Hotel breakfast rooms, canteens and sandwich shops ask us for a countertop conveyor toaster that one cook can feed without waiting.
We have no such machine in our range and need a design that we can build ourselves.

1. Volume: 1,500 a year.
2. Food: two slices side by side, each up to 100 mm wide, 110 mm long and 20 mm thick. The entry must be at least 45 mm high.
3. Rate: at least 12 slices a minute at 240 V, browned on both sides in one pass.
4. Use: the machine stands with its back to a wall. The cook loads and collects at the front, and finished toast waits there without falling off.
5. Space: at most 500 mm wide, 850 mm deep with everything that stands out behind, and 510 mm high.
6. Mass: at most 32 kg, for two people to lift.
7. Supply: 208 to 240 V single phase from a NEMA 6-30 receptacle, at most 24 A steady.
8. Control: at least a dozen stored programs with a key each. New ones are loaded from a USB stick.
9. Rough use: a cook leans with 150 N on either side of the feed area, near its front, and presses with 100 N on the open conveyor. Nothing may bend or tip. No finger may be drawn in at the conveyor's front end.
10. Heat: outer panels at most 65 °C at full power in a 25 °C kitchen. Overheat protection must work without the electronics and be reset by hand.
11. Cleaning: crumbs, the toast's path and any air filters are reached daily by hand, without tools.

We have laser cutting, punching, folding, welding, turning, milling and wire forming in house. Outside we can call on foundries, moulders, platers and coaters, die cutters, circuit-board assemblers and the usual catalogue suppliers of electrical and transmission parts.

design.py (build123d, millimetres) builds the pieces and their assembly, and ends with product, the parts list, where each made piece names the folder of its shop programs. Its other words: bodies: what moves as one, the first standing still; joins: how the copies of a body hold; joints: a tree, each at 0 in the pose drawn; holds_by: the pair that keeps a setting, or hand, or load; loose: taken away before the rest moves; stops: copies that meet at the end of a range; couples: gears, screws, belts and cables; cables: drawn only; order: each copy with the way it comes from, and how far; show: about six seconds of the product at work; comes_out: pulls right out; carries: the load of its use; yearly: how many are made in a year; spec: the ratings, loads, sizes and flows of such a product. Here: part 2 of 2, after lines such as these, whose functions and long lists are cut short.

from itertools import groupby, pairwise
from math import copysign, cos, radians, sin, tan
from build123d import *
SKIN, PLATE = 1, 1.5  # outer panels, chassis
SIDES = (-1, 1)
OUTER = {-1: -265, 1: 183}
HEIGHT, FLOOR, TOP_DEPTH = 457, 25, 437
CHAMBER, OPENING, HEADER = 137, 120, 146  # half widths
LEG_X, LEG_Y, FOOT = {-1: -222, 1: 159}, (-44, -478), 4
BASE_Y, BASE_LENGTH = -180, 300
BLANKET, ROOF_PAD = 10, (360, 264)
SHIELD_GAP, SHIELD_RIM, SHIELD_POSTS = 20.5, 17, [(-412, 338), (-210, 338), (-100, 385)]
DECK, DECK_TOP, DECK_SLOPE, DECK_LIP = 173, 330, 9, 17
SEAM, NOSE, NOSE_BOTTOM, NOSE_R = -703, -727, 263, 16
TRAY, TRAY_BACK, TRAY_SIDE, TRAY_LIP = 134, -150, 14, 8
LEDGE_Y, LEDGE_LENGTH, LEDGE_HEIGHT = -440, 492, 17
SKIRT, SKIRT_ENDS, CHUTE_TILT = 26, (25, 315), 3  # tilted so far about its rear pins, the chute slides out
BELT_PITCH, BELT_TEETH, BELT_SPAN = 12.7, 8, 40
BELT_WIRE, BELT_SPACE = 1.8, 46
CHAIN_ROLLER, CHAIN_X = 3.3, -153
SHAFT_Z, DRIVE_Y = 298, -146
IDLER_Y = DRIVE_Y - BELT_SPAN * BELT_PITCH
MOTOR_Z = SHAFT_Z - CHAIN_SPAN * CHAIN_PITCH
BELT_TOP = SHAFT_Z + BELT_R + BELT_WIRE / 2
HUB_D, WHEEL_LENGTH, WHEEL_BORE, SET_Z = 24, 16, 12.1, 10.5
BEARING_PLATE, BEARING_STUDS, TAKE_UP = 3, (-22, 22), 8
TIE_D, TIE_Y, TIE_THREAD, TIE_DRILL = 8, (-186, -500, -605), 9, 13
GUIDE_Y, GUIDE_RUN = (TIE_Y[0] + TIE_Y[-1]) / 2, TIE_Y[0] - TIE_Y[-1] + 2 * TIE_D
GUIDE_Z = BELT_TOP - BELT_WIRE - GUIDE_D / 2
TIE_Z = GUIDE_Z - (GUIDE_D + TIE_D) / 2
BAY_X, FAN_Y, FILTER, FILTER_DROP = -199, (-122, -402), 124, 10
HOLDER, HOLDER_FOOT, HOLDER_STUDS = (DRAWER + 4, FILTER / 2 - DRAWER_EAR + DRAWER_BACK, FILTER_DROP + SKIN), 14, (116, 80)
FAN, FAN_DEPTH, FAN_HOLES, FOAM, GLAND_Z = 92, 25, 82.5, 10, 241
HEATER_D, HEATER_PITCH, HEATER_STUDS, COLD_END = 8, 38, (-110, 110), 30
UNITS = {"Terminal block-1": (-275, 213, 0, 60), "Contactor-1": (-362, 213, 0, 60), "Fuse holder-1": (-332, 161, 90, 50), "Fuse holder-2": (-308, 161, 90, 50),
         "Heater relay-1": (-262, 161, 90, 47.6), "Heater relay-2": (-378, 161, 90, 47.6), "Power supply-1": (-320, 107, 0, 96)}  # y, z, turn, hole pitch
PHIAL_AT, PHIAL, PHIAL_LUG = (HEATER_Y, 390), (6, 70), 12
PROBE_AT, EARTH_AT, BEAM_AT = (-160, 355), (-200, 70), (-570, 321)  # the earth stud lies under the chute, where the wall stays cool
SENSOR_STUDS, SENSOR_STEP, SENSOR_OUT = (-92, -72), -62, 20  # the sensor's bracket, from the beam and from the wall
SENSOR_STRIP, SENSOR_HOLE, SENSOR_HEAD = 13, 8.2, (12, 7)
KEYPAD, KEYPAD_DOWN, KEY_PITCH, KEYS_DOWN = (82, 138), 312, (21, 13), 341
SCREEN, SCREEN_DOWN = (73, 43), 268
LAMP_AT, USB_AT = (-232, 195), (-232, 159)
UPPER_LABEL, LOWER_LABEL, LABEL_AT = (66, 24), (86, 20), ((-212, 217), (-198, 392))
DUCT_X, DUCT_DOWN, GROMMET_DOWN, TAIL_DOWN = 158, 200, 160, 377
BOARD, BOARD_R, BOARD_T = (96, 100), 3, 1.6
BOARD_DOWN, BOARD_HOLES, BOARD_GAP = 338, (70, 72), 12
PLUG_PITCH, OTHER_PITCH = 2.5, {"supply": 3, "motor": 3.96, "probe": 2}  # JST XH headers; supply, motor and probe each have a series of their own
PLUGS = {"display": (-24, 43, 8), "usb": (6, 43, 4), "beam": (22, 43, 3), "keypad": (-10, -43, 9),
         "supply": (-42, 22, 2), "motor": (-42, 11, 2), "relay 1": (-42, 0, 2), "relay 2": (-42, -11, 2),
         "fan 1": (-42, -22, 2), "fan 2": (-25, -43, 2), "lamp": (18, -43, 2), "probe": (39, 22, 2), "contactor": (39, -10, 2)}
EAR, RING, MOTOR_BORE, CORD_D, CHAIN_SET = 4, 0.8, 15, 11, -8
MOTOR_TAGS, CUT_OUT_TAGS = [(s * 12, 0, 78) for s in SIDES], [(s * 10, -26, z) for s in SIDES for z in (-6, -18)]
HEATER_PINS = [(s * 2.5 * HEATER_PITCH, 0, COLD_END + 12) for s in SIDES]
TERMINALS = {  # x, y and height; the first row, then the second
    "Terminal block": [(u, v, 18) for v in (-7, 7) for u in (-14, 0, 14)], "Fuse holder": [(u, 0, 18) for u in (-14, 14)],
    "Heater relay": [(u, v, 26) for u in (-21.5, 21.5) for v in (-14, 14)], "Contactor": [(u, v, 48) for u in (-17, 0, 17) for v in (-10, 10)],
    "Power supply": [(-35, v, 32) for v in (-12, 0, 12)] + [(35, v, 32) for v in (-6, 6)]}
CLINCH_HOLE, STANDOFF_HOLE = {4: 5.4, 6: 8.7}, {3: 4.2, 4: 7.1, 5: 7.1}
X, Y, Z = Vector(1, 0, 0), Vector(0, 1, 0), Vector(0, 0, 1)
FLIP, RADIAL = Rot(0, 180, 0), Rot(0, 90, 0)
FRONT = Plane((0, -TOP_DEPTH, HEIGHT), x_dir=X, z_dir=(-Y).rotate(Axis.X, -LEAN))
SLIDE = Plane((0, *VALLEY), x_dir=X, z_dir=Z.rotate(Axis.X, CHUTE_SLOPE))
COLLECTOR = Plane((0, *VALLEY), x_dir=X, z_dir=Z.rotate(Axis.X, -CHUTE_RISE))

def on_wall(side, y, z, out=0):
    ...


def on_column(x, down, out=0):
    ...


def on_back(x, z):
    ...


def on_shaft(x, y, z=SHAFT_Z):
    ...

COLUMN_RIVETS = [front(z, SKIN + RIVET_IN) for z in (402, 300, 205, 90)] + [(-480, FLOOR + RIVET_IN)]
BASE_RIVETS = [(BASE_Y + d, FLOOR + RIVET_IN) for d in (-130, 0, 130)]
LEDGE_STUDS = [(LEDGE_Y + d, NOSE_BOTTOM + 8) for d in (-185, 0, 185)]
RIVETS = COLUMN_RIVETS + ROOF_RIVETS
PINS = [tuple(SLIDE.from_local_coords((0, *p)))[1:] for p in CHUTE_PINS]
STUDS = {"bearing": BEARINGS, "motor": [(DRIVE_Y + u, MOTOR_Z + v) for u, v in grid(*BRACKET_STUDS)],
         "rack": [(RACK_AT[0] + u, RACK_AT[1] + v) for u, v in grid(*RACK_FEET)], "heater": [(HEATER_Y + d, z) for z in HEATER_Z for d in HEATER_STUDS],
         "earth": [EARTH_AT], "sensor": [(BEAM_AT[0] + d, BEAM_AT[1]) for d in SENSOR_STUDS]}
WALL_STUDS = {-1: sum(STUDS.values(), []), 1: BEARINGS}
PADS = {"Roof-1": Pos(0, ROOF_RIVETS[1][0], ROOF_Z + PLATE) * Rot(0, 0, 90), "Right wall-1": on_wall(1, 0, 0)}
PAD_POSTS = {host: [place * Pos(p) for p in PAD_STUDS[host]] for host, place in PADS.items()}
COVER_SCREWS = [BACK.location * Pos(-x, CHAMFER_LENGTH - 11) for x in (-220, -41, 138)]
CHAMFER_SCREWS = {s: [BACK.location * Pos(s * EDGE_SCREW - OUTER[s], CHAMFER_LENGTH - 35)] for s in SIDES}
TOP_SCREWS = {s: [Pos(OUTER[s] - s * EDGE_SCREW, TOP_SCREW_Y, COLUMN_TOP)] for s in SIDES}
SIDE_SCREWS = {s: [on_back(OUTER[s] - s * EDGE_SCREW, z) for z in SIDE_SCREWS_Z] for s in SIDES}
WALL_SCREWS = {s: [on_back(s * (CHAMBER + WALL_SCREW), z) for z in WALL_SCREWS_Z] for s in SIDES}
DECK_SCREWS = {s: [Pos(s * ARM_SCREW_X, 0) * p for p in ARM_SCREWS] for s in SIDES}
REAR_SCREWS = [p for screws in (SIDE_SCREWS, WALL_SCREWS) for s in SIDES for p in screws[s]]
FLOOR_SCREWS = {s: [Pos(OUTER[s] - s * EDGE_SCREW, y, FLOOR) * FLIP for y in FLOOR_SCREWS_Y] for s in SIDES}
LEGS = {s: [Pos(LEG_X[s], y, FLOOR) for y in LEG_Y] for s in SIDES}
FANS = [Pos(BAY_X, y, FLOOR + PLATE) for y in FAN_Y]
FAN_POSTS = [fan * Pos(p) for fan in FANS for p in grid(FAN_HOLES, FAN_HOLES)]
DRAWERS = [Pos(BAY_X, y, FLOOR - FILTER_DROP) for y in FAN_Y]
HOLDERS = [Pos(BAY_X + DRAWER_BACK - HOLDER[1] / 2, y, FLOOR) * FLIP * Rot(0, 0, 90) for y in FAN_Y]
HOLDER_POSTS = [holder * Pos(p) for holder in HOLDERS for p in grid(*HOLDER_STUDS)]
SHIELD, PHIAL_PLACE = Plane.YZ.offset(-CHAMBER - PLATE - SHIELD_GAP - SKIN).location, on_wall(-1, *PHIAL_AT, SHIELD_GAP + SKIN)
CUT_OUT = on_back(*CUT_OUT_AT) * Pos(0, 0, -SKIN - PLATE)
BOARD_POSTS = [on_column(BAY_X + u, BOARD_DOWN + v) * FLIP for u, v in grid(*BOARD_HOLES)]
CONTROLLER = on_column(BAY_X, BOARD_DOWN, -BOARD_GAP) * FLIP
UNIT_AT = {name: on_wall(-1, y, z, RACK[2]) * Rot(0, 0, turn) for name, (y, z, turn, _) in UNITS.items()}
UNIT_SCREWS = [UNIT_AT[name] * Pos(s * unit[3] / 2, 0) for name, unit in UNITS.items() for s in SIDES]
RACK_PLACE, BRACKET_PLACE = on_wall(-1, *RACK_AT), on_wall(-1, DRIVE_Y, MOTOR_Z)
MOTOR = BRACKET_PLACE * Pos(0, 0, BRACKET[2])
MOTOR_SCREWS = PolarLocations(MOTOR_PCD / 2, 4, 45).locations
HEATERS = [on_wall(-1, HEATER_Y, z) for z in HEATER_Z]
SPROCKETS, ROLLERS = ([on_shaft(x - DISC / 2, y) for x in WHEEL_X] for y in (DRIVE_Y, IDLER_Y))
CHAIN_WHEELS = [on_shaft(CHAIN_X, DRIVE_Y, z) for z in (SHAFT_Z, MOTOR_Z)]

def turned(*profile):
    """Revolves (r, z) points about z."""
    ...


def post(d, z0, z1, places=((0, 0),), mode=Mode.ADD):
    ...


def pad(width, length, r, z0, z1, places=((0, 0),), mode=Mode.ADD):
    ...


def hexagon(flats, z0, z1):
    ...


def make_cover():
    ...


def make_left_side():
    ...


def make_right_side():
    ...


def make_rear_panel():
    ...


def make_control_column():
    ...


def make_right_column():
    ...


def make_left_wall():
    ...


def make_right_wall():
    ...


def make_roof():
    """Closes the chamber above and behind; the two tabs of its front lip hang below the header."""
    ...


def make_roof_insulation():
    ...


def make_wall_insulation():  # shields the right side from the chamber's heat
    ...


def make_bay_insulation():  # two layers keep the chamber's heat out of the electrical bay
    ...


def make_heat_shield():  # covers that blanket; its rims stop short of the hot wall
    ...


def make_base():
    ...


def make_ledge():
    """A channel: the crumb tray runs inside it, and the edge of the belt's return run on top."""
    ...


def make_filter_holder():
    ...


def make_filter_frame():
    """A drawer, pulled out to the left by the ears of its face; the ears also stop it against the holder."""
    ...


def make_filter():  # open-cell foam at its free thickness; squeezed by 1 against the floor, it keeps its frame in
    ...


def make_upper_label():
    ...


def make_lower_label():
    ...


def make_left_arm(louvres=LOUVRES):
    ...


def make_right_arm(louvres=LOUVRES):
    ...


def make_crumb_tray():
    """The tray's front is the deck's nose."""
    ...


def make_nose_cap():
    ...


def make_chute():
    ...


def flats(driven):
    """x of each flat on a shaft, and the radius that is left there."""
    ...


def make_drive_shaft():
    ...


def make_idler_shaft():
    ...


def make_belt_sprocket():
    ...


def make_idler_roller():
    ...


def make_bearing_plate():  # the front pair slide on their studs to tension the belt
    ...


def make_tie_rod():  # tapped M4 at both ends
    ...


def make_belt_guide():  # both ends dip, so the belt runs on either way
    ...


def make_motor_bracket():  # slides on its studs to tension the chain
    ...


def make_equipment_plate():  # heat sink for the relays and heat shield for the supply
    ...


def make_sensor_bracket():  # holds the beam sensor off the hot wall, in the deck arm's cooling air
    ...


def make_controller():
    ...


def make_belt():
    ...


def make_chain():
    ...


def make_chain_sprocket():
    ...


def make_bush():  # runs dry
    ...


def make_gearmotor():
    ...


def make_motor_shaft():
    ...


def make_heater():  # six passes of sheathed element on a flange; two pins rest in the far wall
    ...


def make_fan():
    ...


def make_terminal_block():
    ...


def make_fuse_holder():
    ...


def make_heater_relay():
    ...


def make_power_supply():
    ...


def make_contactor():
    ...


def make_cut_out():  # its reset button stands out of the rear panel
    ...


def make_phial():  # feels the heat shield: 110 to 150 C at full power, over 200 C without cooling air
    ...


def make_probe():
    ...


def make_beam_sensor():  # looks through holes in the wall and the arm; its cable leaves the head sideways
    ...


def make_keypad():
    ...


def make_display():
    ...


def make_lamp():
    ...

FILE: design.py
def make_usb_port():
    with BuildPart() as port:
        turned((0, -20), (10, -20), (10, 0), (14, 0), (14, 3), (11, 3), (11, 12), (0, 12))
        pad(12.5, 5.1, 0.5, 2, 12, mode=Mode.SUBTRACT)  # USB type A
    return port.part


def make_usb_cap():  # soft; it grips the port's spigot
    with BuildPart() as cap:
        turned((10.3, 3), (14, 3), (14, 17), (0, 17), (0, 13), (10.3, 13))
        fillet(cap.edges().filter_by(GeomType.CIRCLE).sort_by(Axis.Z)[-1], 3)
    return cap.part

def make_grommet():
    with BuildPart() as grommet:
        turned((2.5, 2), (7, 2), (7, 0), (5, 0), (5, -PLATE), (7, -PLATE), (7, -PLATE - 2), (2.5, -PLATE - 2))
    return grommet.part


def make_gland():
    with BuildPart() as gland:
        hexagon(24, 0, 6)
        turned((0, -13), (10, -13), (10, 6), (11.5, 6), (11.5, 20), (8, 25), (0, 25))
        post(CORD_D, -13, 25, mode=Mode.SUBTRACT)
    return gland.part


def make_plug():  # NEMA 6-30P
    with BuildPart() as plug:
        pad(52, 56, 14, 0, 30)
        pad(9.5, 2.5, 0.3, 30, 55, [(s * 11, 8) for s in SIDES])
        post(6.4, 30, 58, [(0, -12)])
    return plug.part


def make_leg():  # levels by its M6 stud
    with BuildPart() as leg:
        turned((0, FOOT - FLOOR), (10, FOOT - FLOOR), (10, -18), (8, -18), (10, -4), (11, -4), (11, 0), (3, 0), (3, 14), (0, 14))
    return leg.part


def make_foot():
    with BuildPart() as foot:
        turned((0, 0), (10, 0), (8.4, -FOOT), (0, -FOOT))
    return foot.part


def make_bread():
    with BuildPart() as bread:
        with BuildSketch() as outline:
            RectangleRounded(110, 160, 48)
            with Locations((-66, -18)):
                Circle(28, mode=Mode.SUBTRACT)
            fillet(outline.vertices().filter_by(lambda v: v.X < -40 and -50 < v.Y < 20 and (Vector(v) - Vector(-66, -18)).length < 28.1), 10)
        extrude(amount=13)
        fillet(bread.edges().group_by(Axis.Z)[-1], 2)
    return bread.part


def make_toast():
    with BuildPart() as toast:
        pad(96, 112, 10, 0, 11)
        fillet(toast.edges().group_by(Axis.Z)[-1], 2)
    return toast.part


# Standard fixings
def screw(d, length):
    with BuildPart() as part:
        head = min(d, 4)
        turned((0, -length), (d / 2, -length), (d / 2, 0), (head, 0), (head, 0.4 * d), (0.6 * d, 0.78 * d), (0, 0.78 * d))
        pad(d, 0.8, 0.1, 0.4 * d, d, [Location(), Rot(0, 0, 90)], Mode.SUBTRACT)
    return part.part


def nut(d, flats, height):
    with BuildPart() as part:
        hexagon(flats, 0, height)
        post(d, 0, height, mode=Mode.SUBTRACT)
    return part.part


def flange_nut():
    with BuildPart() as part:
        hexagon(7, 0, 4.65)
        post(10, 0, 0.9)
        post(4, 0, 4.65, mode=Mode.SUBTRACT)
    return part.part


def rivet(grip):
    with BuildPart() as part:
        turned((0, 2.4), (2.2, 1.8), (3.5, 0), (2, 0), (2, -grip), (3.5, -grip), (2.2, -grip - 1.8), (0, -grip - 2.4))
    return part.part


def clinch(d, body, height):
    with BuildPart() as part:
        shank = CLINCH_HOLE[d] / 2
        turned((d / 2, -0.9), (shank, -0.9), (shank, 0), (body / 2, 0), (body / 2, height), (d / 2, height))
    return part.part


def rod(d, z0, z1, bore=0):
    with BuildPart() as part:
        turned((bore / 2, z0), (d / 2, z0), (d / 2, z1), (bore / 2, z1))
    return part.part


def up(places, height):
    return [p * Pos(0, 0, height) for p in places]


def behind(places, depth):
    return [p * FLIP for p in up(places, -depth)]


def wall_nuts(side, job, seat):
    return [on_wall(side, *p, seat) for p in STUDS[job]]


def set_screws(wheels, radius, z):
    return [p * Pos(radius + 6, 0, z) * RADIAL for p in wheels]


# Each fixing's places, by the piece that it is pressed into or the job that it does
WALLS, COLUMNS = {-1: "Left wall-1", 1: "Right wall-1"}, {-1: "Control column-1", 1: "Right column-1"}
PANELS, LEDGES = {-1: "Left side-1", 1: "Right side-1"}, {-1: "Ledge-1", 1: "Ledge-2"}

FIXINGS = {
    "Stud": {**{WALLS[s]: [on_wall(s, *p, -PLATE) for p in WALL_STUDS[s]] for s in SIDES},
             **{LEDGES[s]: [on_wall(s, *p, -2 * PLATE) for p in LEDGE_STUDS] for s in SIDES},
             COLUMNS[-1]: up(HOLDER_POSTS, -PLATE), "Heat shield-1": up([PHIAL_PLACE], -SKIN)},
    "Insulation stud": {host: up(posts, -PLATE) for host, posts in PAD_POSTS.items()},
    "Pin": {WALLS[s]: [on_wall(s, *p) * FLIP for p in PINS] for s in SIDES},
    "Fan stud": {COLUMNS[-1]: up(FAN_POSTS, -PLATE)},
    "Shield standoff": {WALLS[-1]: [on_wall(-1, *p, -PLATE) for p in SHIELD_POSTS]},
    "Board standoff": {COLUMNS[-1]: BOARD_POSTS},
    "Clinch nut M6": {**{COLUMNS[s]: up(LEGS[s], PLATE) for s in SIDES}, WALLS[-1]: [on_wall(-1, *PROBE_AT)]},
    "Clinch nut M4": {"Equipment plate-1": behind(UNIT_SCREWS, PLATE), "Cover-1": behind(COVER_SCREWS, 2 * SKIN),
                      **{WALLS[s]: behind(WALL_SCREWS[s] + DECK_SCREWS[s], SKIN + PLATE) for s in SIDES},
                      **{PANELS[s]: behind(SIDE_SCREWS[s] + CHAMFER_SCREWS[s], 2 * SKIN) + behind(FLOOR_SCREWS[s] + TOP_SCREWS[s], SKIN + PLATE) for s in SIDES}},
    "Insulation clip": {host: up(posts, 2 * BLANKET - 2) for host, posts in PAD_POSTS.items()},
    "Rivet": {s: [on_wall(s, *p, PLATE * (p in COLUMN_RIVETS)) for p in RIVETS] for s in SIDES},
    "Base rivet": {s: [on_wall(s, *p, PLATE) for p in BASE_RIVETS] for s in SIDES},
    "Nut": {**{s: wall_nuts(s, "bearing", BEARING_PLATE) for s in SIDES}, **{job: wall_nuts(-1, job, PLATE) for job in ("motor", "rack", "heater", "sensor")},
            **{LEDGES[s]: [on_wall(s, *p) for p in LEDGE_STUDS] for s in SIDES}, "earth": wall_nuts(-1, "earth", RING),
            "phial": up([PHIAL_PLACE], PLATE), "fans": up(FAN_POSTS, FAN_DEPTH), "holders": up(HOLDER_POSTS, SKIN)},
    "Screw": {**{s: [on_wall(s, y, TIE_Z) for y in TIE_Y] for s in SIDES}, "units": up(UNIT_SCREWS, EAR),
              "motor": [MOTOR * p * Pos(0, 0, -PLATE) * FLIP for p in MOTOR_SCREWS]},
    "Board screw": {"board": up(BOARD_POSTS, BOARD_GAP + BOARD_T)},
    "Panel screw": {"arms": sum(DECK_SCREWS.values(), []), "sides": sum(FLOOR_SCREWS.values(), []), "tops": sum(TOP_SCREWS.values(), []), "rear": REAR_SCREWS,
                    "chamfer": sum(CHAMFER_SCREWS.values(), COVER_SCREWS), "shield": [on_wall(-1, *p, SHIELD_GAP + SKIN) for p in SHIELD_POSTS]},
    "Set screw": {"drive": set_screws(SPROCKETS, flats(1)[0][1], SET_Z), "idler": set_screws(ROLLERS, flats(1)[0][1], SET_Z),
                  "chain": set_screws(CHAIN_WHEELS[:1], flats(1)[-1][1], CHAIN_SET), "motor": set_screws(CHAIN_WHEELS[1:], flats(1)[-1][1], CHAIN_SET)},
}


def places(piece):
    return sum(FIXINGS[piece].values(), [])


def copies(places, part):
    return [p * part for p in places]


USB, GLAND, PLUG_AT = on_column(*USB_AT), on_back(BAY_X, GLAND_Z), Pos(120, 130)
BEAM = on_wall(-1, *BEAM_AT, SENSOR_OUT) * Rot(0, 0, 180)
BEARING_AT = [on_wall(s, y, SHAFT_Z) for s in SIDES for y in (DRIVE_Y, IDLER_Y)]
SLICES = {"left slice": (-58, -505), "right slice": (58, -590)}

if __name__ == "__main__":
    assembly = Compound(children=[
        Pos(-CHAMBER, 0) * make_left_wall(),  # Left wall-1
        Pos(CHAMBER, 0) * make_right_wall(),  # Right wall-1
        Location() * make_control_column(),  # Control column-1
        Location() * make_right_column(),  # Right column-1
        Location() * make_roof(),  # Roof-1
        *copies([PADS["Roof-1"] * Pos(0, 0, k * BLANKET) for k in (0, 1)], make_roof_insulation()),  # Roof insulation
        *copies([PADS["Right wall-1"] * Pos(0, 0, k * BLANKET) for k in (0, 1)], make_wall_insulation()),  # Wall insulation
        *copies([Plane.YZ.offset(-CHAMBER - PLATE - k * BLANKET).location for k in (1, 2)], make_bay_insulation()),  # Bay insulation
        SHIELD * make_heat_shield(),  # Heat shield-1
        Pos(0, BASE_Y, FLOOR) * make_base(),  # Base-1
        *copies([Pos(s * CHAMBER, LEDGE_Y, NOSE_BOTTOM) * Rot(0, 0, 90 + 90 * s) for s in SIDES], make_ledge()),  # Ledge
        Location() * make_cover(),  # Cover-1
        Pos(OUTER[-1] + SKIN, 0) * make_left_side(),  # Left side-1
        Pos(OUTER[1] - SKIN, 0) * make_right_side(),  # Right side-1
        Location() * make_rear_panel(),  # Rear panel-1
        Pos(-DECK, 0) * make_left_arm(),  # Left arm-1
        Pos(DECK, 0) * make_right_arm(),  # Right arm-1
        Location() * make_crumb_tray(),  # Crumb tray-1
        *copies([Plane.YZ.location * Pos(SEAM, NOSE_BOTTOM + SKIN, x) for x in (-DECK, DECK - SKIN)], make_nose_cap()),  # Nose cap
        Location() * make_chute(),  # Chute-1
        *copies(HOLDERS, make_filter_holder()),  # Filter holder
        *copies(DRAWERS, make_filter_frame()),  # Filter frame
        *copies(up(DRAWERS, SKIN), make_filter()),  # Filter
        *copies(FANS, make_fan()),  # Fan
        *copies(LEGS[-1] + LEGS[1], make_leg()),  # Leg
        *copies(up(LEGS[-1] + LEGS[1], FOOT - FLOOR), make_foot()),  # Foot
        on_shaft(0, DRIVE_Y) * make_drive_shaft(),  # Drive shaft-1
        on_shaft(0, IDLER_Y) * make_idler_shaft(),  # Idler shaft-1
        *copies(SPROCKETS, make_belt_sprocket()),  # Belt sprocket
        *copies(ROLLERS, make_idler_roller()),  # Idler roller
        *copies(BEARING_AT, make_bearing_plate()),  # Bearing plate
        *copies(BEARING_AT, make_bush()),  # Bush
        *copies([on_shaft(0, y, TIE_Z) for y in TIE_Y], make_tie_rod()),  # Tie rod
        *copies([Plane.YZ.location * Pos(GUIDE_Y, GUIDE_Z, s * BELT_SPACE) for s in SIDES], make_belt_guide()),  # Belt guide
        Plane.YZ.location * Pos(IDLER_Y, SHAFT_Z) * make_belt(),  # Belt-1
        CHAIN_WHEELS[1] * make_chain(),  # Chain-1
        *copies(CHAIN_WHEELS, make_chain_sprocket()),  # Chain sprocket
        BRACKET_PLACE * make_motor_bracket(),  # Motor bracket-1
        MOTOR * make_gearmotor(),  # Gearmotor-1
        CHAIN_WHEELS[1] * make_motor_shaft(),  # Motor shaft-1
        *copies(HEATERS, make_heater()),  # Heater
        RACK_PLACE * make_equipment_plate(),  # Equipment plate-1
        UNIT_AT["Terminal block-1"] * make_terminal_block(),  # Terminal block-1
        *copies([UNIT_AT["Fuse holder-1"], UNIT_AT["Fuse holder-2"]], make_fuse_holder()),  # Fuse holder
        *copies([UNIT_AT["Heater relay-1"], UNIT_AT["Heater relay-2"]], make_heater_relay()),  # Heater relay
        UNIT_AT["Power supply-1"] * make_power_supply(),  # Power supply-1
        UNIT_AT["Contactor-1"] * make_contactor(),  # Contactor-1
        CUT_OUT * make_cut_out(),  # Cut-out-1
        CUT_OUT * Pos(0, 0, PLATE) * nut(10, 16, 5),  # Panel nut-1
        PHIAL_PLACE * make_phial(),  # Phial-1
        on_wall(-1, *PROBE_AT, 4) * make_probe(),  # Probe-1
        on_wall(-1, *EARTH_AT) * rod(9, 0, RING, 4.3),  # Earth terminal-1
        BEAM * Pos(0, 0, -SENSOR_OUT) * make_sensor_bracket(),  # Sensor bracket-1
        BEAM * make_beam_sensor(),  # Beam sensor-1
        BEAM * Pos(0, 0, -PLATE) * FLIP * nut(8, 13, 4),  # Sensor nut-1
        on_wall(1, *BEAM_AT, -PLATE) * rod(12, -2, 0),  # Reflector-1
        CONTROLLER * make_controller(),  # Controller-1
        on_column(BAY_X, KEYPAD_DOWN) * make_keypad(),  # Keypad-1
        on_column(BAY_X, SCREEN_DOWN) * make_display(),  # Display-1
        on_column(*LABEL_AT[0]) * make_upper_label(),  # Upper label-1
        on_column(*LABEL_AT[1]) * make_lower_label(),  # Lower label-1
        on_column(*LAMP_AT) * make_lamp(),  # Lamp-1
        on_column(*LAMP_AT, -PLATE) * FLIP * nut(12, 18, 6),  # Lamp nut-1
        USB * make_usb_port(),  # USB port-1
        USB * make_usb_cap(),  # USB cap-1
        on_column(-DUCT_X, GROMMET_DOWN) * make_grommet(),  # Grommet-1
        GLAND * make_gland(),  # Gland-1
        *copies([on_column(*USB_AT, -PLATE) * FLIP * Rot(0, 0, 30), GLAND * Pos(0, 0, -SKIN) * FLIP], nut(20, 30, 10)),  # Lock nut
        PLUG_AT * make_plug(),  # Plug-1
        *copies(places("Stud"), rod(4, 0, 10)),  # Stud
        *copies(places("Insulation stud"), rod(4, 0, 25)),  # Insulation stud
        *copies(places("Insulation clip"), rod(25, 0, 0.4, 4)),  # Insulation clip
        *copies(places("Pin"), rod(STANDOFF_HOLE[5], 0, 14, 5)),  # Pin
        *copies(places("Fan stud"), rod(4, 0, 35)),  # Fan stud
        *copies(places("Shield standoff"), rod(STANDOFF_HOLE[4], 0, PLATE + SHIELD_GAP, 4)),  # Shield standoff
        *copies(places("Board standoff"), rod(STANDOFF_HOLE[3], 0, BOARD_GAP, 3)),  # Board standoff
        *copies(places("Clinch nut M6"), clinch(6, 11, 4)),  # Clinch nut M6
        *copies(places("Clinch nut M4"), clinch(4, 7.9, 2)),  # Clinch nut M4
        *copies(places("Rivet"), rivet(2 * PLATE)),  # Rivet
        *copies(places("Base rivet"), rivet(3 * PLATE)),  # Base rivet
        *copies(places("Nut"), flange_nut()),  # Nut
        *copies(places("Screw"), screw(4, 8)),  # Screw
        *copies(places("Board screw"), screw(3, 6)),  # Board screw
        *copies(places("Panel screw"), screw(4, 6)),  # Panel screw
        *copies(places("Set screw"), rod(5, -6, 0)),  # Set screw
        *copies([Pos(*at, BELT_TOP) for at in SLICES.values()], make_bread()),  # Bread
        *copies([COLLECTOR.location * Pos(x, -57) for x in (-78, 42)], make_toast()),  # Toast
    ])


# Wiring. Inside, the wires are silicone for 200 C, and glass-braided nickel for 450 C to heaters and probe.
def lead(colour, d, start, end, *via):
    """A wire that leaves one terminal and reaches the other along their z axes."""
    points = [start.position, *map(Vector, via), end.position]
    ways = [start.z_axis.direction, *[(c - a).normalized() for a, c in zip(points, points[2:])], -end.z_axis.direction]
    return {"d": d, "finish": colour + " plastic", "through": [["frame", p, way] for p, way in zip(points, ways)]}


def terminal(name, k):
    return UNIT_AT[name] * Pos(TERMINALS[name[:-2]][k])


def header(name, pin=None):
    x, y, pins = PLUGS[name]
    return CONTROLLER * Pos(x + OTHER_PITCH.get(name, PLUG_PITCH) * ((pins - 1) / 2 if pin is None else pin), y, BOARD_T)


def pair(name, ends, *via):
    """Two low-voltage leads from a header of the controller."""
    return [lead(colour, 1.5, header(name, k), ends[k], *[Vector(p) + Z * 2 * k for p in via]) for k, colour in enumerate(("red", "black"))]

def wiring():
    block, fuses, relays, supply = "Terminal block-1", each("Fuse holder", 1, 2), each("Heater relay", 1, 2), "Power supply-1"
    cord, earth = GLAND * Pos(0, 0, -20) * FLIP, on_wall(-1, *EARTH_AT, RING / 2) * Pos(0, 4.5) * Rot(-90, 0, 0)
    contactor, cut_out = "Contactor-1", [CUT_OUT * Pos(p) * Rot(90, 0, 0) for p in CUT_OUT_TAGS]
    pins = [[heater * Pos(p) for p in HEATER_PINS] for heater in HEATERS]

    def tails(place, z):
        return [place * Pos(s * 2, 0, z) for s in SIDES]

    return [
        lead("black", CORD_D, PLUG_AT * Pos(-26, 0, 15) * Rot(0, -90, 0), cord * FLIP, (-40, 170, 6), (-130, 120, 40), (-185, 85, 190), (BAY_X, 30, GLAND_Z)),
        # mains. Both lines are live, so the cut-out and the contactor break both; then one passes a relay to each heater
        lead("green", 4, cord, terminal(block, 3), (-215, -125, 285), (-205, -215, 255)),  # the longest core, which would pull out last
        *[lead(colour, 4, cord, terminal(block, 4 + k), (-200 - 5 * k, -200, 236)) for k, colour in enumerate(("white", "black"))],
        lead("green", 4, terminal(block, 0), earth, (-196, -235, 185), (-160, -204, 115)),
        *[lead(colour, 4, terminal(block, 1 + k), cut_out[2 * k], (-212 - 5 * k, -225, 160), (-190 - 5 * k, -150, 118), (-170 - 5 * k, -45, 112))
          for k, colour in enumerate(("white", "black"))],
        *[lead(colour, 4, cut_out[2 * k + 1], terminal(contactor, k), (-175 - 5 * k, -50, 122), (-200 - 5 * k, -150, 126), (-228 - 5 * k, -290, 180))
          for k, colour in enumerate(("white", "black"))],
        lead("black", 4, terminal(contactor, 3), terminal(relays[1], 2), (-232, -372, 200)),
        lead("black", 4, terminal(relays[1], 2), terminal(relays[0], 2), (-205, -335, 184)),
        lead("brown", 3, terminal(relays[0], 3), pins[0][0], (-220, -235, 240)),
        lead("brown", 3, terminal(relays[1], 3), pins[1][0], (-236, -300, 260)),
        *[lead("white", 3, ends[1], terminal(contactor, 2), (-228 - 6 * k, -385, 255 + 40 * k)) for k, ends in enumerate(pins)],
        # the supply is fed ahead of the cut-out, so that belt, fans and display run on after a trip; it has a fuse in each line
        lead("black", 2, terminal(block, 5), terminal(fuses[0], 1), (-198, -312, 205)),
        lead("black", 2, terminal(fuses[0], 0), terminal(supply, 2), (-205, -310, 132)),
        lead("white", 2, terminal(block, 4), terminal(fuses[1], 1), (-203, -295, 200)),
        lead("white", 2, terminal(fuses[1], 0), terminal(supply, 1), (-210, -298, 128)),
        lead("green", 2, terminal(block, 0), terminal(supply, 0), (-212, -250, 140)),
        # the cut-out's sleeved capillary
        lead("white", 2, CUT_OUT * Pos(0, 20, -12) * Rot(-90, 0, 0), PHIAL_PLACE * Pos(-PHIAL[1] / 2, PHIAL_LUG, PHIAL[0] / 2) * Rot(0, -90, 0),
             (-168, -35, 290), (-172, -110, 392), (-168, -215, 404)),
        # 24 V and signals
        *pair("supply", [terminal(supply, k) for k in (3, 4)], (-205, -430, 110)),
        *pair("relay 1", [terminal(relays[0], k) for k in (0, 1)], (-200, -430, 100), (-222, -330, 125)),
        *pair("relay 2", [terminal(relays[1], k) for k in (0, 1)], (-195, -440, 105), (-206, -405, 128)),
        *pair("contactor", [terminal(contactor, k) for k in (4, 5)], (-215, -450, 130), (-228, -410, 195)),
        *pair("motor", [MOTOR * Pos(p) for p in MOTOR_TAGS], (-225, -420, 125), (-252, -195, 178)),
        *pair("fan 1", tails(FANS[0] * Pos(0, -FAN / 2 + 1), FAN_DEPTH), (-205, -420, 72), (-225, -300, 62), (-200, -195, 72)),
        *pair("fan 2", tails(FANS[1] * Pos(0, -FAN / 2 + 1), FAN_DEPTH), (-190, -465, 70)),
        *pair("lamp", tails(on_column(*LAMP_AT) * FLIP, 22), (-228, -470, 120), (-232, -450, 230)),
        *pair("probe", tails(on_wall(-1, *PROBE_AT, 4), COLD_END), (-240, -430, 190), (-240, -260, 325)),
        lead("grey", 4, header("usb"), on_column(*USB_AT, -20) * FLIP, (-215, -440, 230)),
        lead("grey", 3.5, header("beam"), BEAM * Pos(SENSOR_HEAD[0] / 2, 0, SENSOR_HEAD[1] / 2) * RADIAL, (-190, -445, 240), on_column(-DUCT_X, GROMMET_DOWN, -12).position,
             on_column(-DUCT_X, GROMMET_DOWN).position, on_column(-DUCT_X, GROMMET_DOWN, 12).position, (-162, -525, 316)),
        lead("grey", 3, header("display"), on_column(BAY_X, SCREEN_DOWN, -7) * FLIP, on_column(-190, SCREEN_DOWN + 12, -28).position),
        lead("grey", 2, header("keypad"), on_column(BAY_X, TAIL_DOWN) * FLIP, on_column(BAY_X, 391, -22).position, on_column(BAY_X, 391, -9).position),
    ]


# The product
def named(piece, *jobs):
    """The copies of a fixing that do these jobs."""
    all_jobs = [job for job, at in FIXINGS[piece].items() for _ in at]
    return [f"{piece}-{k}" for k, job in enumerate(all_jobs, 1) if job in jobs]


def each(piece, *numbers):
    return [f"{piece}-{k}" for k in numbers or (1,)]


def put(names, way, travel=30):
    return {"put": names, "from": way, "travel": travel}


def fix(piece, job, travel=12):
    return put(named(piece, job), FIXINGS[piece][job][0].z_axis.direction, travel)


def group(name, steps, way, travel):
    return [{"group": name, "steps": steps}, put(["@" + name], way, travel)]


def with_inserts(host):
    """A sheet and what is pressed into it: nuts from their own side, studs and standoffs from behind."""
    steps = [{"put": [host]}]
    for piece in PRESSED:
        for way, alike in groupby(zip(named(piece, host), FIXINGS[piece].get(host, [])), lambda insert: insert[1].z_axis.direction):
            steps.append(put([name for name, _ in alike], way if piece.startswith("Clinch") else -way, 40))
    return steps


def made(material, finish, **more):
    return {"material": material, "finish": finish, **more}


def bought(name, finish, material, grams, *threads, **more):
    threads = [{"male": male, "d": d, "pitch": pitch, "from": a, "to": b} for male, d, pitch, a, b in threads]
    return {"bought": name, "finish": finish, "material": material, "grams": grams, **({"threads": threads} if threads else {}), **more}


PRESSED = ["Stud", "Insulation stud", "Pin", "Fan stud", "Shield standoff", "Board standoff", "Clinch nut M6", "Clinch nut M4"]
SHEET, BAR, ALUMINIUM = "stainless steel 304", "stainless steel 303", "aluminium 5052-H32"
MADE = {
    **{name: made(SHEET, "brushed stainless steel") for name in (
        "Cover", "Left side", "Right side", "Rear panel", "Control column", "Right column", "Roof", "Base", "Ledge", "Heat shield",
        "Left arm", "Right arm", "Crumb tray", "Nose cap", "Filter holder", "Filter frame", "Bearing plate", "Belt guide", "Tie rod", "Motor bracket")},
    **{name: made(SHEET, "blackened steel") for name in ("Left wall", "Right wall")},
    **{name: made(BAR, "stainless steel") for name in ("Drive shaft", "Idler shaft", "Belt sprocket", "Idler roller")},
    "Chute": made(ALUMINIUM, "#3c3e3c anodised aluminium"),  # under a non-stick coat that ends 90 below the top edge
    "Equipment plate": made(ALUMINIUM, "aluminium"),
    **{name: made("felt", "white felt") for name in ("Roof insulation", "Wall insulation", "Bay insulation")},  # foil-faced glass-fibre felt for 750 C
    "Filter": made("foam", "black foam"), "Controller": made("FR4", "green plastic"),
    "Upper label": made("PET", "#707070 plastic"), "Lower label": made("PET", "#484848 plastic"),
    "Sensor bracket": made(SHEET, "brushed stainless steel"),
}
GEARMOTOR = "planetary gearmotor 42 mm, 24 V 6 W, 10 rpm, 2 Nm"
FINISHES = {**dict.fromkeys((*PRESSED, "Screw", "Panel screw", "Set screw"), {"finish": "stainless steel"}),
            **dict.fromkeys(("Rivet", "Base rivet"), made(SHEET, "blackened steel"))}
BOUGHT = {
    "Belt": bought("flat wire conveyor belt, 12.7 x 1.8, 230 wide, 88 pitches", "stainless steel", SHEET, 570),
    "Chain": bought("roller chain ANSI 25, 52 links with connecting link", "steel", "steel", 45),
    "Chain sprocket": bought("sprocket ANSI 25, 16 teeth, bore 10", "steel", "steel", 40, (False, 5, 0.8, (5, 0, CHAIN_SET), (11, 0, CHAIN_SET))),
    "Bush": bought("self-lubricating flanged bush 10 x 14 x 10, flange 22 x 2, graphite-plugged aluminium bronze for 400 C", "bronze", "bronze", 9),
    "Gearmotor": bought(GEARMOTOR, "zinc steel", "steel", 480, *[(False, 4, 0.7, p.position, p.position + Z * 9) for p in MOTOR_SCREWS]),
    "Motor shaft": bought(GEARMOTOR, "steel", "steel", 20),
    "Heater": bought("sheathed heating element 240 V 2150 W, 8 mm alloy 800 sheath for 870 C, on flange", "#b4481c oxidised steel", SHEET, 480),
    "Fan": bought("fan 92 x 25, 24 V 3 W", "black plastic", "PBT-GF30", 100),
    "Terminal block": bought("barrier terminal block, 3 poles, 300 V 30 A", "black plastic", "bakelite", 40),
    "Fuse holder": bought("covered fuse holder with fuse 5 x 20, T 1 A 250 V", "black plastic", "PA6 V0", 15),
    "Heater relay": bought("solid-state relay 240 V 25 A, input 4 to 32 V", "black plastic", "PBT-GF30 V0", 90),
    "Power supply": bought("earthed metal-cased power supply 240 V to 24 V 30 W", "aluminium", "aluminium", 130),
    "Contactor": bought("two-pole contactor 240 V 30 A, coil 24 V 2 W", "black plastic", "PBT-GF30 V0", 120),
    "Cut-out": bought("two-pole manual-reset capillary thermal cut-out 250 V 25 A, 180 C, M10 bush", "white ceramic", "ceramic", 70, (True, 10, 1, (0, 0, 0), (0, 0, 9))),
    "Phial": bought("phial 6 x 70 with fixing lug, supplied on its capillary", "copper", "copper", 15),
    "Probe": bought("thermostat probe, Pt1000, 750 C, M6", "stainless steel", SHEET, 12, (True, 6, 1, (0, 0, 0), (0, 0, -7))),
    "Earth terminal": bought("earth ring terminal M4", "tin", "copper", 0.35),
    "Beam sensor": bought("retro-reflective light sensor M8 with side cable, 24 V, NPN output, for 70 C", "nickel", "brass", 12, (True, 8, 1, (0, 0, 0), (0, 0, -10))),
    "Reflector": bought("heat-resistant glass retro-reflector 12 mm", "clear", "glass", 0.6),
    "Keypad": bought("self-adhesive membrane keypad 4 x 5 with window", "black plastic", "PET", 12),
    "Display": bought("LCD module 3.2 inch with LED backlight and its driver, 3.3 V 0.3 W, adhesive gasket", "#d8eefa plastic", "glass", 40),
    "Lamp": bought("red LED indicator lamp 24 V 0.4 W, M12", "#d01838 plastic", "PC", 8, (True, 12, 1, (0, 0, 0), (0, 0, -18))),
    "USB port": bought("panel USB type A socket M20", "black plastic", "PA6", 15, (True, 20, 1.5, (0, 0, 0), (0, 0, -18))),
    "USB cap": bought("tethered push-on sealing cap 22 mm", "black rubber", "silicone", 5),
    "Grommet": bought("grommet 5 x 10", "black rubber", "silicone", 1),
    "Gland": bought("cable gland with strain relief, M20 x 1.5", "black plastic", "PA6", 12, (True, 20, 1.5, (0, 0, 0), (0, 0, -13))),
    "Plug": bought("three-pin earthed mains plug NEMA 6-30P, on 1829 mm of 3-core cord", "black plastic", "PVC", 150),
    "Leg": bought("adjustable appliance leg 25 mm, M6 stud with locking patch", "stainless steel", SHEET, 45, (True, 6, 1, (0, 0, 0), (0, 0, 14))),
    "Nut": bought("serrated flange nut DIN 6923, M4", "stainless steel", SHEET, 1.2, (False, 4, 0.7, (0, 0, 0), (0, 0, 4.65))),
    "Insulation clip": bought("push-on insulation clip 25 mm for a 4 mm stud", "stainless steel", SHEET, 1.5),
    "Bread": bought("slice of bread", "#ecdcaa plastic", "bread", 35, prop=True),
    "Toast": bought("slice of toast", "#a8661c plastic", "bread", 28, prop=True),
    **{name: {"bought": size, **FINISHES.get(name, {})} for name, size in {
        "Foot": "FOOT 20x4", "Stud": "STUD M4x10", "Insulation stud": "STUD M4x25", "Pin": "STANDOFF M5x14", "Fan stud": "STUD M4x35",
        "Shield standoff": "STANDOFF M4x22", "Board standoff": "STANDOFF M3x12", "Clinch nut M6": "CLINCH M6", "Clinch nut M4": "CLINCH M4", "Rivet": "RIVET 4x3", "Base rivet": "RIVET 4x4.5",
        "Screw": "ISO7045 M4x8 with high-temperature locking patch", "Set screw": "ISO4026 M5x6 with high-temperature locking patch",
        "Board screw": "ISO7045 M3x6", "Panel screw": "ISO7045 M4x6",
        "Sensor nut": "ISO4035 M8x1", "Panel nut": "ISO4035 M10x1", "Lamp nut": "ISO4035 M12x1", "Lock nut": "ISO4035 M20x1.5"}.items()},
}
OUT = FRONT.z_dir


def shaft_group(name, wheels):
    steps = [{"put": each(name.capitalize() + " shaft")}, *[put(each(wheels, k), X, 270) for k in (1, 2, 3)], fix("Set screw", name)]
    return group(name, steps, X, 45)


def bearing_group(k):
    way = X * (-1 if k < 3 else 1)
    return group(f"bearing {k}", [{"put": each("Bearing plate", k)}, put(each("Bush", k), -way, 15)], way, 40)


def ledge_group(side):
    return [*group(LEDGES[side].lower(), with_inserts(LEDGES[side]), X * -side, 40), fix("Nut", LEDGES[side])]


ORDER = [
    *with_inserts(WALLS[-1]),
    *group("control column", with_inserts(COLUMNS[-1]), -X, 40),
    *group("roof", with_inserts("Roof-1"), X, 30), put(["Base-1"], X), fix("Rivet", -1), fix("Base rivet", -1), *ledge_group(-1),
    *shaft_group("drive", "Belt sprocket"), *shaft_group("idler", "Idler roller"),
    *group("guides", [{"put": each("Tie rod", 1, 2, 3)}, put(each("Belt guide", 1, 2), Z)], X, 290), fix("Screw", -1),
    *group("right wall", [*with_inserts(WALLS[1]), *group("right column", with_inserts(COLUMNS[1]), X, 40), *ledge_group(1)], X, 40),
    fix("Rivet", 1), fix("Base rivet", 1), fix("Screw", 1),
    put(each("Leg", 1, 2, 3, 4), -Z, 20), put(each("Foot", 1, 2, 3, 4), -Z, 10),
    *[put(each("Roof insulation", k), Z, 80) for k in (1, 2)], *[put(each("Wall insulation", k), X) for k in (1, 2)],
    *[fix("Insulation clip", host) for host in PADS],
    *[step for k in (1, 2, 3, 4) for step in bearing_group(k)], fix("Nut", -1), fix("Nut", 1),
    put(["Heater-1", "Heater-2", "Probe-1", "Earth terminal-1"], -X, 320), fix("Nut", "heater"), fix("Nut", "earth"),
    *group("sensor", [{"put": ["Sensor bracket-1"]}, put(["Beam sensor-1"], -X, 20), put(["Sensor nut-1"], X, 20)], -X, 20), fix("Nut", "sensor"),
    put(["Reflector-1"], -X, 20),
    {"put": ["Belt-1"], "in_place": "threaded"},  # led round both shafts open, then closed with a splice wire
    put(["Chain sprocket-1"], -X), fix("Set screw", "chain"),
    *group("motor", [{"put": ["Gearmotor-1", "Motor shaft-1"]}, put(each("Motor bracket"), X), fix("Screw", "motor"), put(["Chain sprocket-2"], X), fix("Set screw", "motor")], -X, 130),
    fix("Nut", "motor"), {"put": ["Chain-1"], "in_place": "threaded"},  # closed with its connecting link
    *[put(each("Bay insulation", k), -X, 50) for k in (1, 2)], *group("shield", with_inserts("Heat shield-1"), -X, 50), fix("Panel screw", "shield"),
    put(["Cut-out-1"], -Y, 20), put(["Panel nut-1"], Y, 20), put(["Phial-1"], -X), fix("Nut", "phial"),
    put(["Display-1"], -OUT, 20), put(["Controller-1"], -OUT, 20), fix("Board screw", "board", 45),
    put(["Keypad-1", "Upper label-1", "Lower label-1", "Lamp-1", "USB port-1", "Grommet-1"], OUT), put(["Lamp nut-1", "Lock nut-1"], -OUT, 25), put(["USB cap-1"], OUT),
    {"put": each("Fan", 1, 2), "path": [Z * 35, -X * 120]}, fix("Nut", "fans"), put(each("Filter holder", 1, 2), -Z, 12), fix("Nut", "holders"),
    *group("rack", [*with_inserts("Equipment plate-1"), put(list(UNITS), -X), fix("Screw", "units")], -X, 130), fix("Nut", "rack"),
    put(["Plug-1"], Z),  # the cord is wired now, through the loose gland and rear panel, which slide up along it later
    put(["Left arm-1", "Right arm-1"], -Y, 240), fix("Panel screw", "arms"),
    *group("left side", with_inserts(PANELS[-1]), -X, 30), *group("right side", with_inserts(PANELS[1]), X, 30), fix("Panel screw", "sides"), fix("Panel screw", "tops"),
    {"group": "cover", "steps": with_inserts("Cover-1")}, {"put": ["@cover"], "path": [-Y * 18, Z * 110]},
    *group("rear panel", [{"put": ["Rear panel-1"]}, put(["Gland-1"], Y), put(["Lock nut-2"], -Y)], Y, 100), fix("Panel screw", "rear"), fix("Panel screw", "chamfer"),
    *[step for k in (1, 2) for step in group(f"filter {k}", [{"put": each("Filter frame", k)}, put(each("Filter", k), Z)], -X, 130)],
    {"put": ["Chute-1"], "turn": {"at": (0, *PINS[1]), "axis": -X, "angle": CHUTE_TILT}, "path": [SLIDE.y_dir.rotate(Axis.X, -CHUTE_TILT) * -85, -Y * 520]},
    *group("tray", [{"put": ["Crumb tray-1"]}, put(["Nose cap-1"], -X), put(["Nose cap-2"], X)], -Y, 580),
    *[{"put": each(food, 1, 2), "path": [Z * lift, -Y * 330]} for food, lift in (("Toast", 45), ("Bread", 16))],
]
TETHER = [  # the USB cap's strap: body, place and direction on the port
    ("frame", (-4, 13, 1.5), (0, 1, 0.1)), ("frame", (-4, 33, 4), (0, 1, 0.1)), ("frame", (1, 42, 10), (1, 0, 1)),
    ("frame", (5, 33, 15), (0, -1, 0)), ("cap", (4, 12, 15), (0, -1, 0))]
FEED = 255

product = {
    "name": "Conveyor toaster",
    "yearly": 1500,
    "pieces": {**{name: {"folder": name.lower().replace(" ", "_"), **piece} for name, piece in MADE.items()}, **BOUGHT},
    "bodies": {
        # set once, and so counted with the frame: each leg screws out by 8 to raise its corner, and bearing plates and motor slide by 8
        "frame": ["Left wall-1"],
        "motor": ["Motor shaft-1", "Chain sprocket-2", *named("Set screw", "motor")],
        "drive": ["Drive shaft-1", "Chain sprocket-1", *each("Belt sprocket", 1, 2, 3), *named("Set screw", "drive", "chain")],
        "idler": ["Idler shaft-1", *each("Idler roller", 1, 2, 3), *named("Set screw", "idler")],
        "tray": ["Crumb tray-1", *each("Nose cap", 1, 2)],
        "cap": ["USB cap-1"],
        **{f"filter {k}": [f"Filter frame-{k}", f"Filter-{k}"] for k in (1, 2)},
        "left slice": ["Bread-1"], "right slice": ["Bread-2"],
    },
    "joins": [
        # hardened self-clinching parts, which hold because the sheet flows into their undercut
        *[[copy, host, "press"] for piece in PRESSED for host in FIXINGS[piece] for copy in named(piece, host)],
        *[[f"Insulation clip-{k}", f"Insulation stud-{k}", "clamp"] for k in (1, 2, 3, 4, 5)],
        *[[f"Bush-{k}", f"Bearing plate-{k}", "press"] for k in (1, 2, 3, 4)],
        *[[f"Foot-{k}", f"Leg-{k}", "glue"] for k in (1, 2, 3, 4)],
        *[[f"Belt guide-{k}", f"Tie rod-{n}", "weld"] for k in (1, 2) for n in (1, 2, 3)],  # resistance welds at the crossings
        *[[f"Nose cap-{k}", "Crumb tray-1", "weld"] for k in (1, 2)],  # TIG, ground flush
        *[[copy, COLUMNS[-1], "glue"] for copy in ("Keypad-1", "Display-1", "Upper label-1", "Lower label-1")],
        ["Reflector-1", WALLS[1], "glue"],  # neutral food-grade silicone for 260 C
        *[["Chute-1", f"Pin-{k}", "rests"] for k in (1, 2, 3, 4)],
        *[[f"Filter-{k}", f"Filter frame-{k}", "rests"] for k in (1, 2)],
        *[[f"Toast-{k}", "Chute-1", "rests"] for k in (1, 2)],
    ],
    "joints": [
        *[{"name": name, "type": "hinge", "on": "frame", "moves": name, "at": (x, y, z), "axis": -X}
          for name, x, y, z in (("motor", CHAIN_X, DRIVE_Y, MOTOR_Z), ("drive", 0, DRIVE_Y, SHAFT_Z), ("idler", 0, IDLER_Y, SHAFT_Z))],
        {"name": "tray", "type": "slide", "on": "frame", "moves": "tray", "at": (0, SEAM, NOSE_BOTTOM), "axis": -Y, "range": [0, TRAY_BACK - SEAM], "comes_out": True},
        *[{"name": f"filter {k}", "type": "slide", "on": "frame", "moves": f"filter {k}", "at": drawer.position, "axis": -X, "range": [0, HOLDER[1]], "comes_out": True}
          for k, drawer in enumerate(DRAWERS, 1)],
        {"name": "cap", "type": "slide", "on": "frame", "moves": "cap", "at": USB.position, "axis": OUT, "range": [0, 10], "comes_out": True, "holds_by": ["USB cap-1", "USB port-1"]},
        *[{"name": name, "type": "slide", "on": "frame", "moves": name, "at": (0, IDLER_Y, BELT_TOP), "axis": Y, "range": [0, DRIVE_Y - 100 - y], "loose": True}
          for name, (_, y) in SLICES.items()],
    ],
    "stops": [{"joint": "tray", "at": 0, "between": ["Crumb tray-1", "Left arm-1"]},
              *[{"joint": f"filter {k}", "at": 0, "between": [f"Filter frame-{k}", f"Filter holder-{k}"]} for k in (1, 2)]],
    "couples": [
        {"follows": "drive", "drive": "motor", "between": each("Chain sprocket", 1, 2), "belt": "Chain-1"},
        *[{"follows": "idler", "drive": "drive", "between": [f"Idler roller-{k}", f"Belt sprocket-{k}"], "belt": "Belt-1"} for k in (1, 2, 3)],
    ],
    "cables": [*wiring(), {"d": 2.6, "finish": "black rubber", "through": [
        [body, (USB * Pos(p)).position, FRONT.from_local_coords(way) - FRONT.origin] for body, p, way in TETHER]}],
    "order": ORDER,
    "carries": [{"on": each("Belt guide", 1, 2), "newtons": 10}, {"on": ["Chute-1"], "newtons": 10}],
    "spec": {"size": [448, None, 457], "volts": 240, "watts": 4300,  # 727 deep without gland and cord
             "hot": {"Heater-1": 800, "Heater-2": 800, "Heater relay-1": 70, "Heater relay-2": 70},  # each relay loses 11 W into the equipment plate
             "work": [{"drive": "motor", "by": "motor", "out": "idler", "travel": 360, "newtons": 300, "rated": 2000}],
             "loads": [{"on": "Left arm-1", "newtons": 150, "way": -Z, "at": (-CHAMBER, SEAM + 20, DECK_TOP)},  # a cook leans on the deck
                       {"on": "Crumb tray-1", "newtons": 150, "way": -Z, "at": (-CHAMBER, SEAM - 4, DECK_TOP)},  # or on its nose
                       {"on": "Belt guide-1", "newtons": 100, "way": -Z, "at": (-BELT_SPACE, -461, GUIDE_Z)},  # a hand at the entry, right over one guide
                       {"on": "Right side-1", "newtons": 30, "way": -X, "at": (OUTER[1], -400, 435)},  # a hand pushes the upper corner
                       {"joint": "drive", "newton_metres": 2}]},
    "show": [{"light": True, "seconds": 0.8}, {"move": {"motor": FEED / (BELT_TEETH * BELT_PITCH) * 360, "left slice": FEED, "right slice": FEED}, "seconds": 4, "steady": True},
             {"move": {"tray": 120}, "seconds": 0.8}, {"move": {"tray": 0}, "seconds": 0.6}],
}
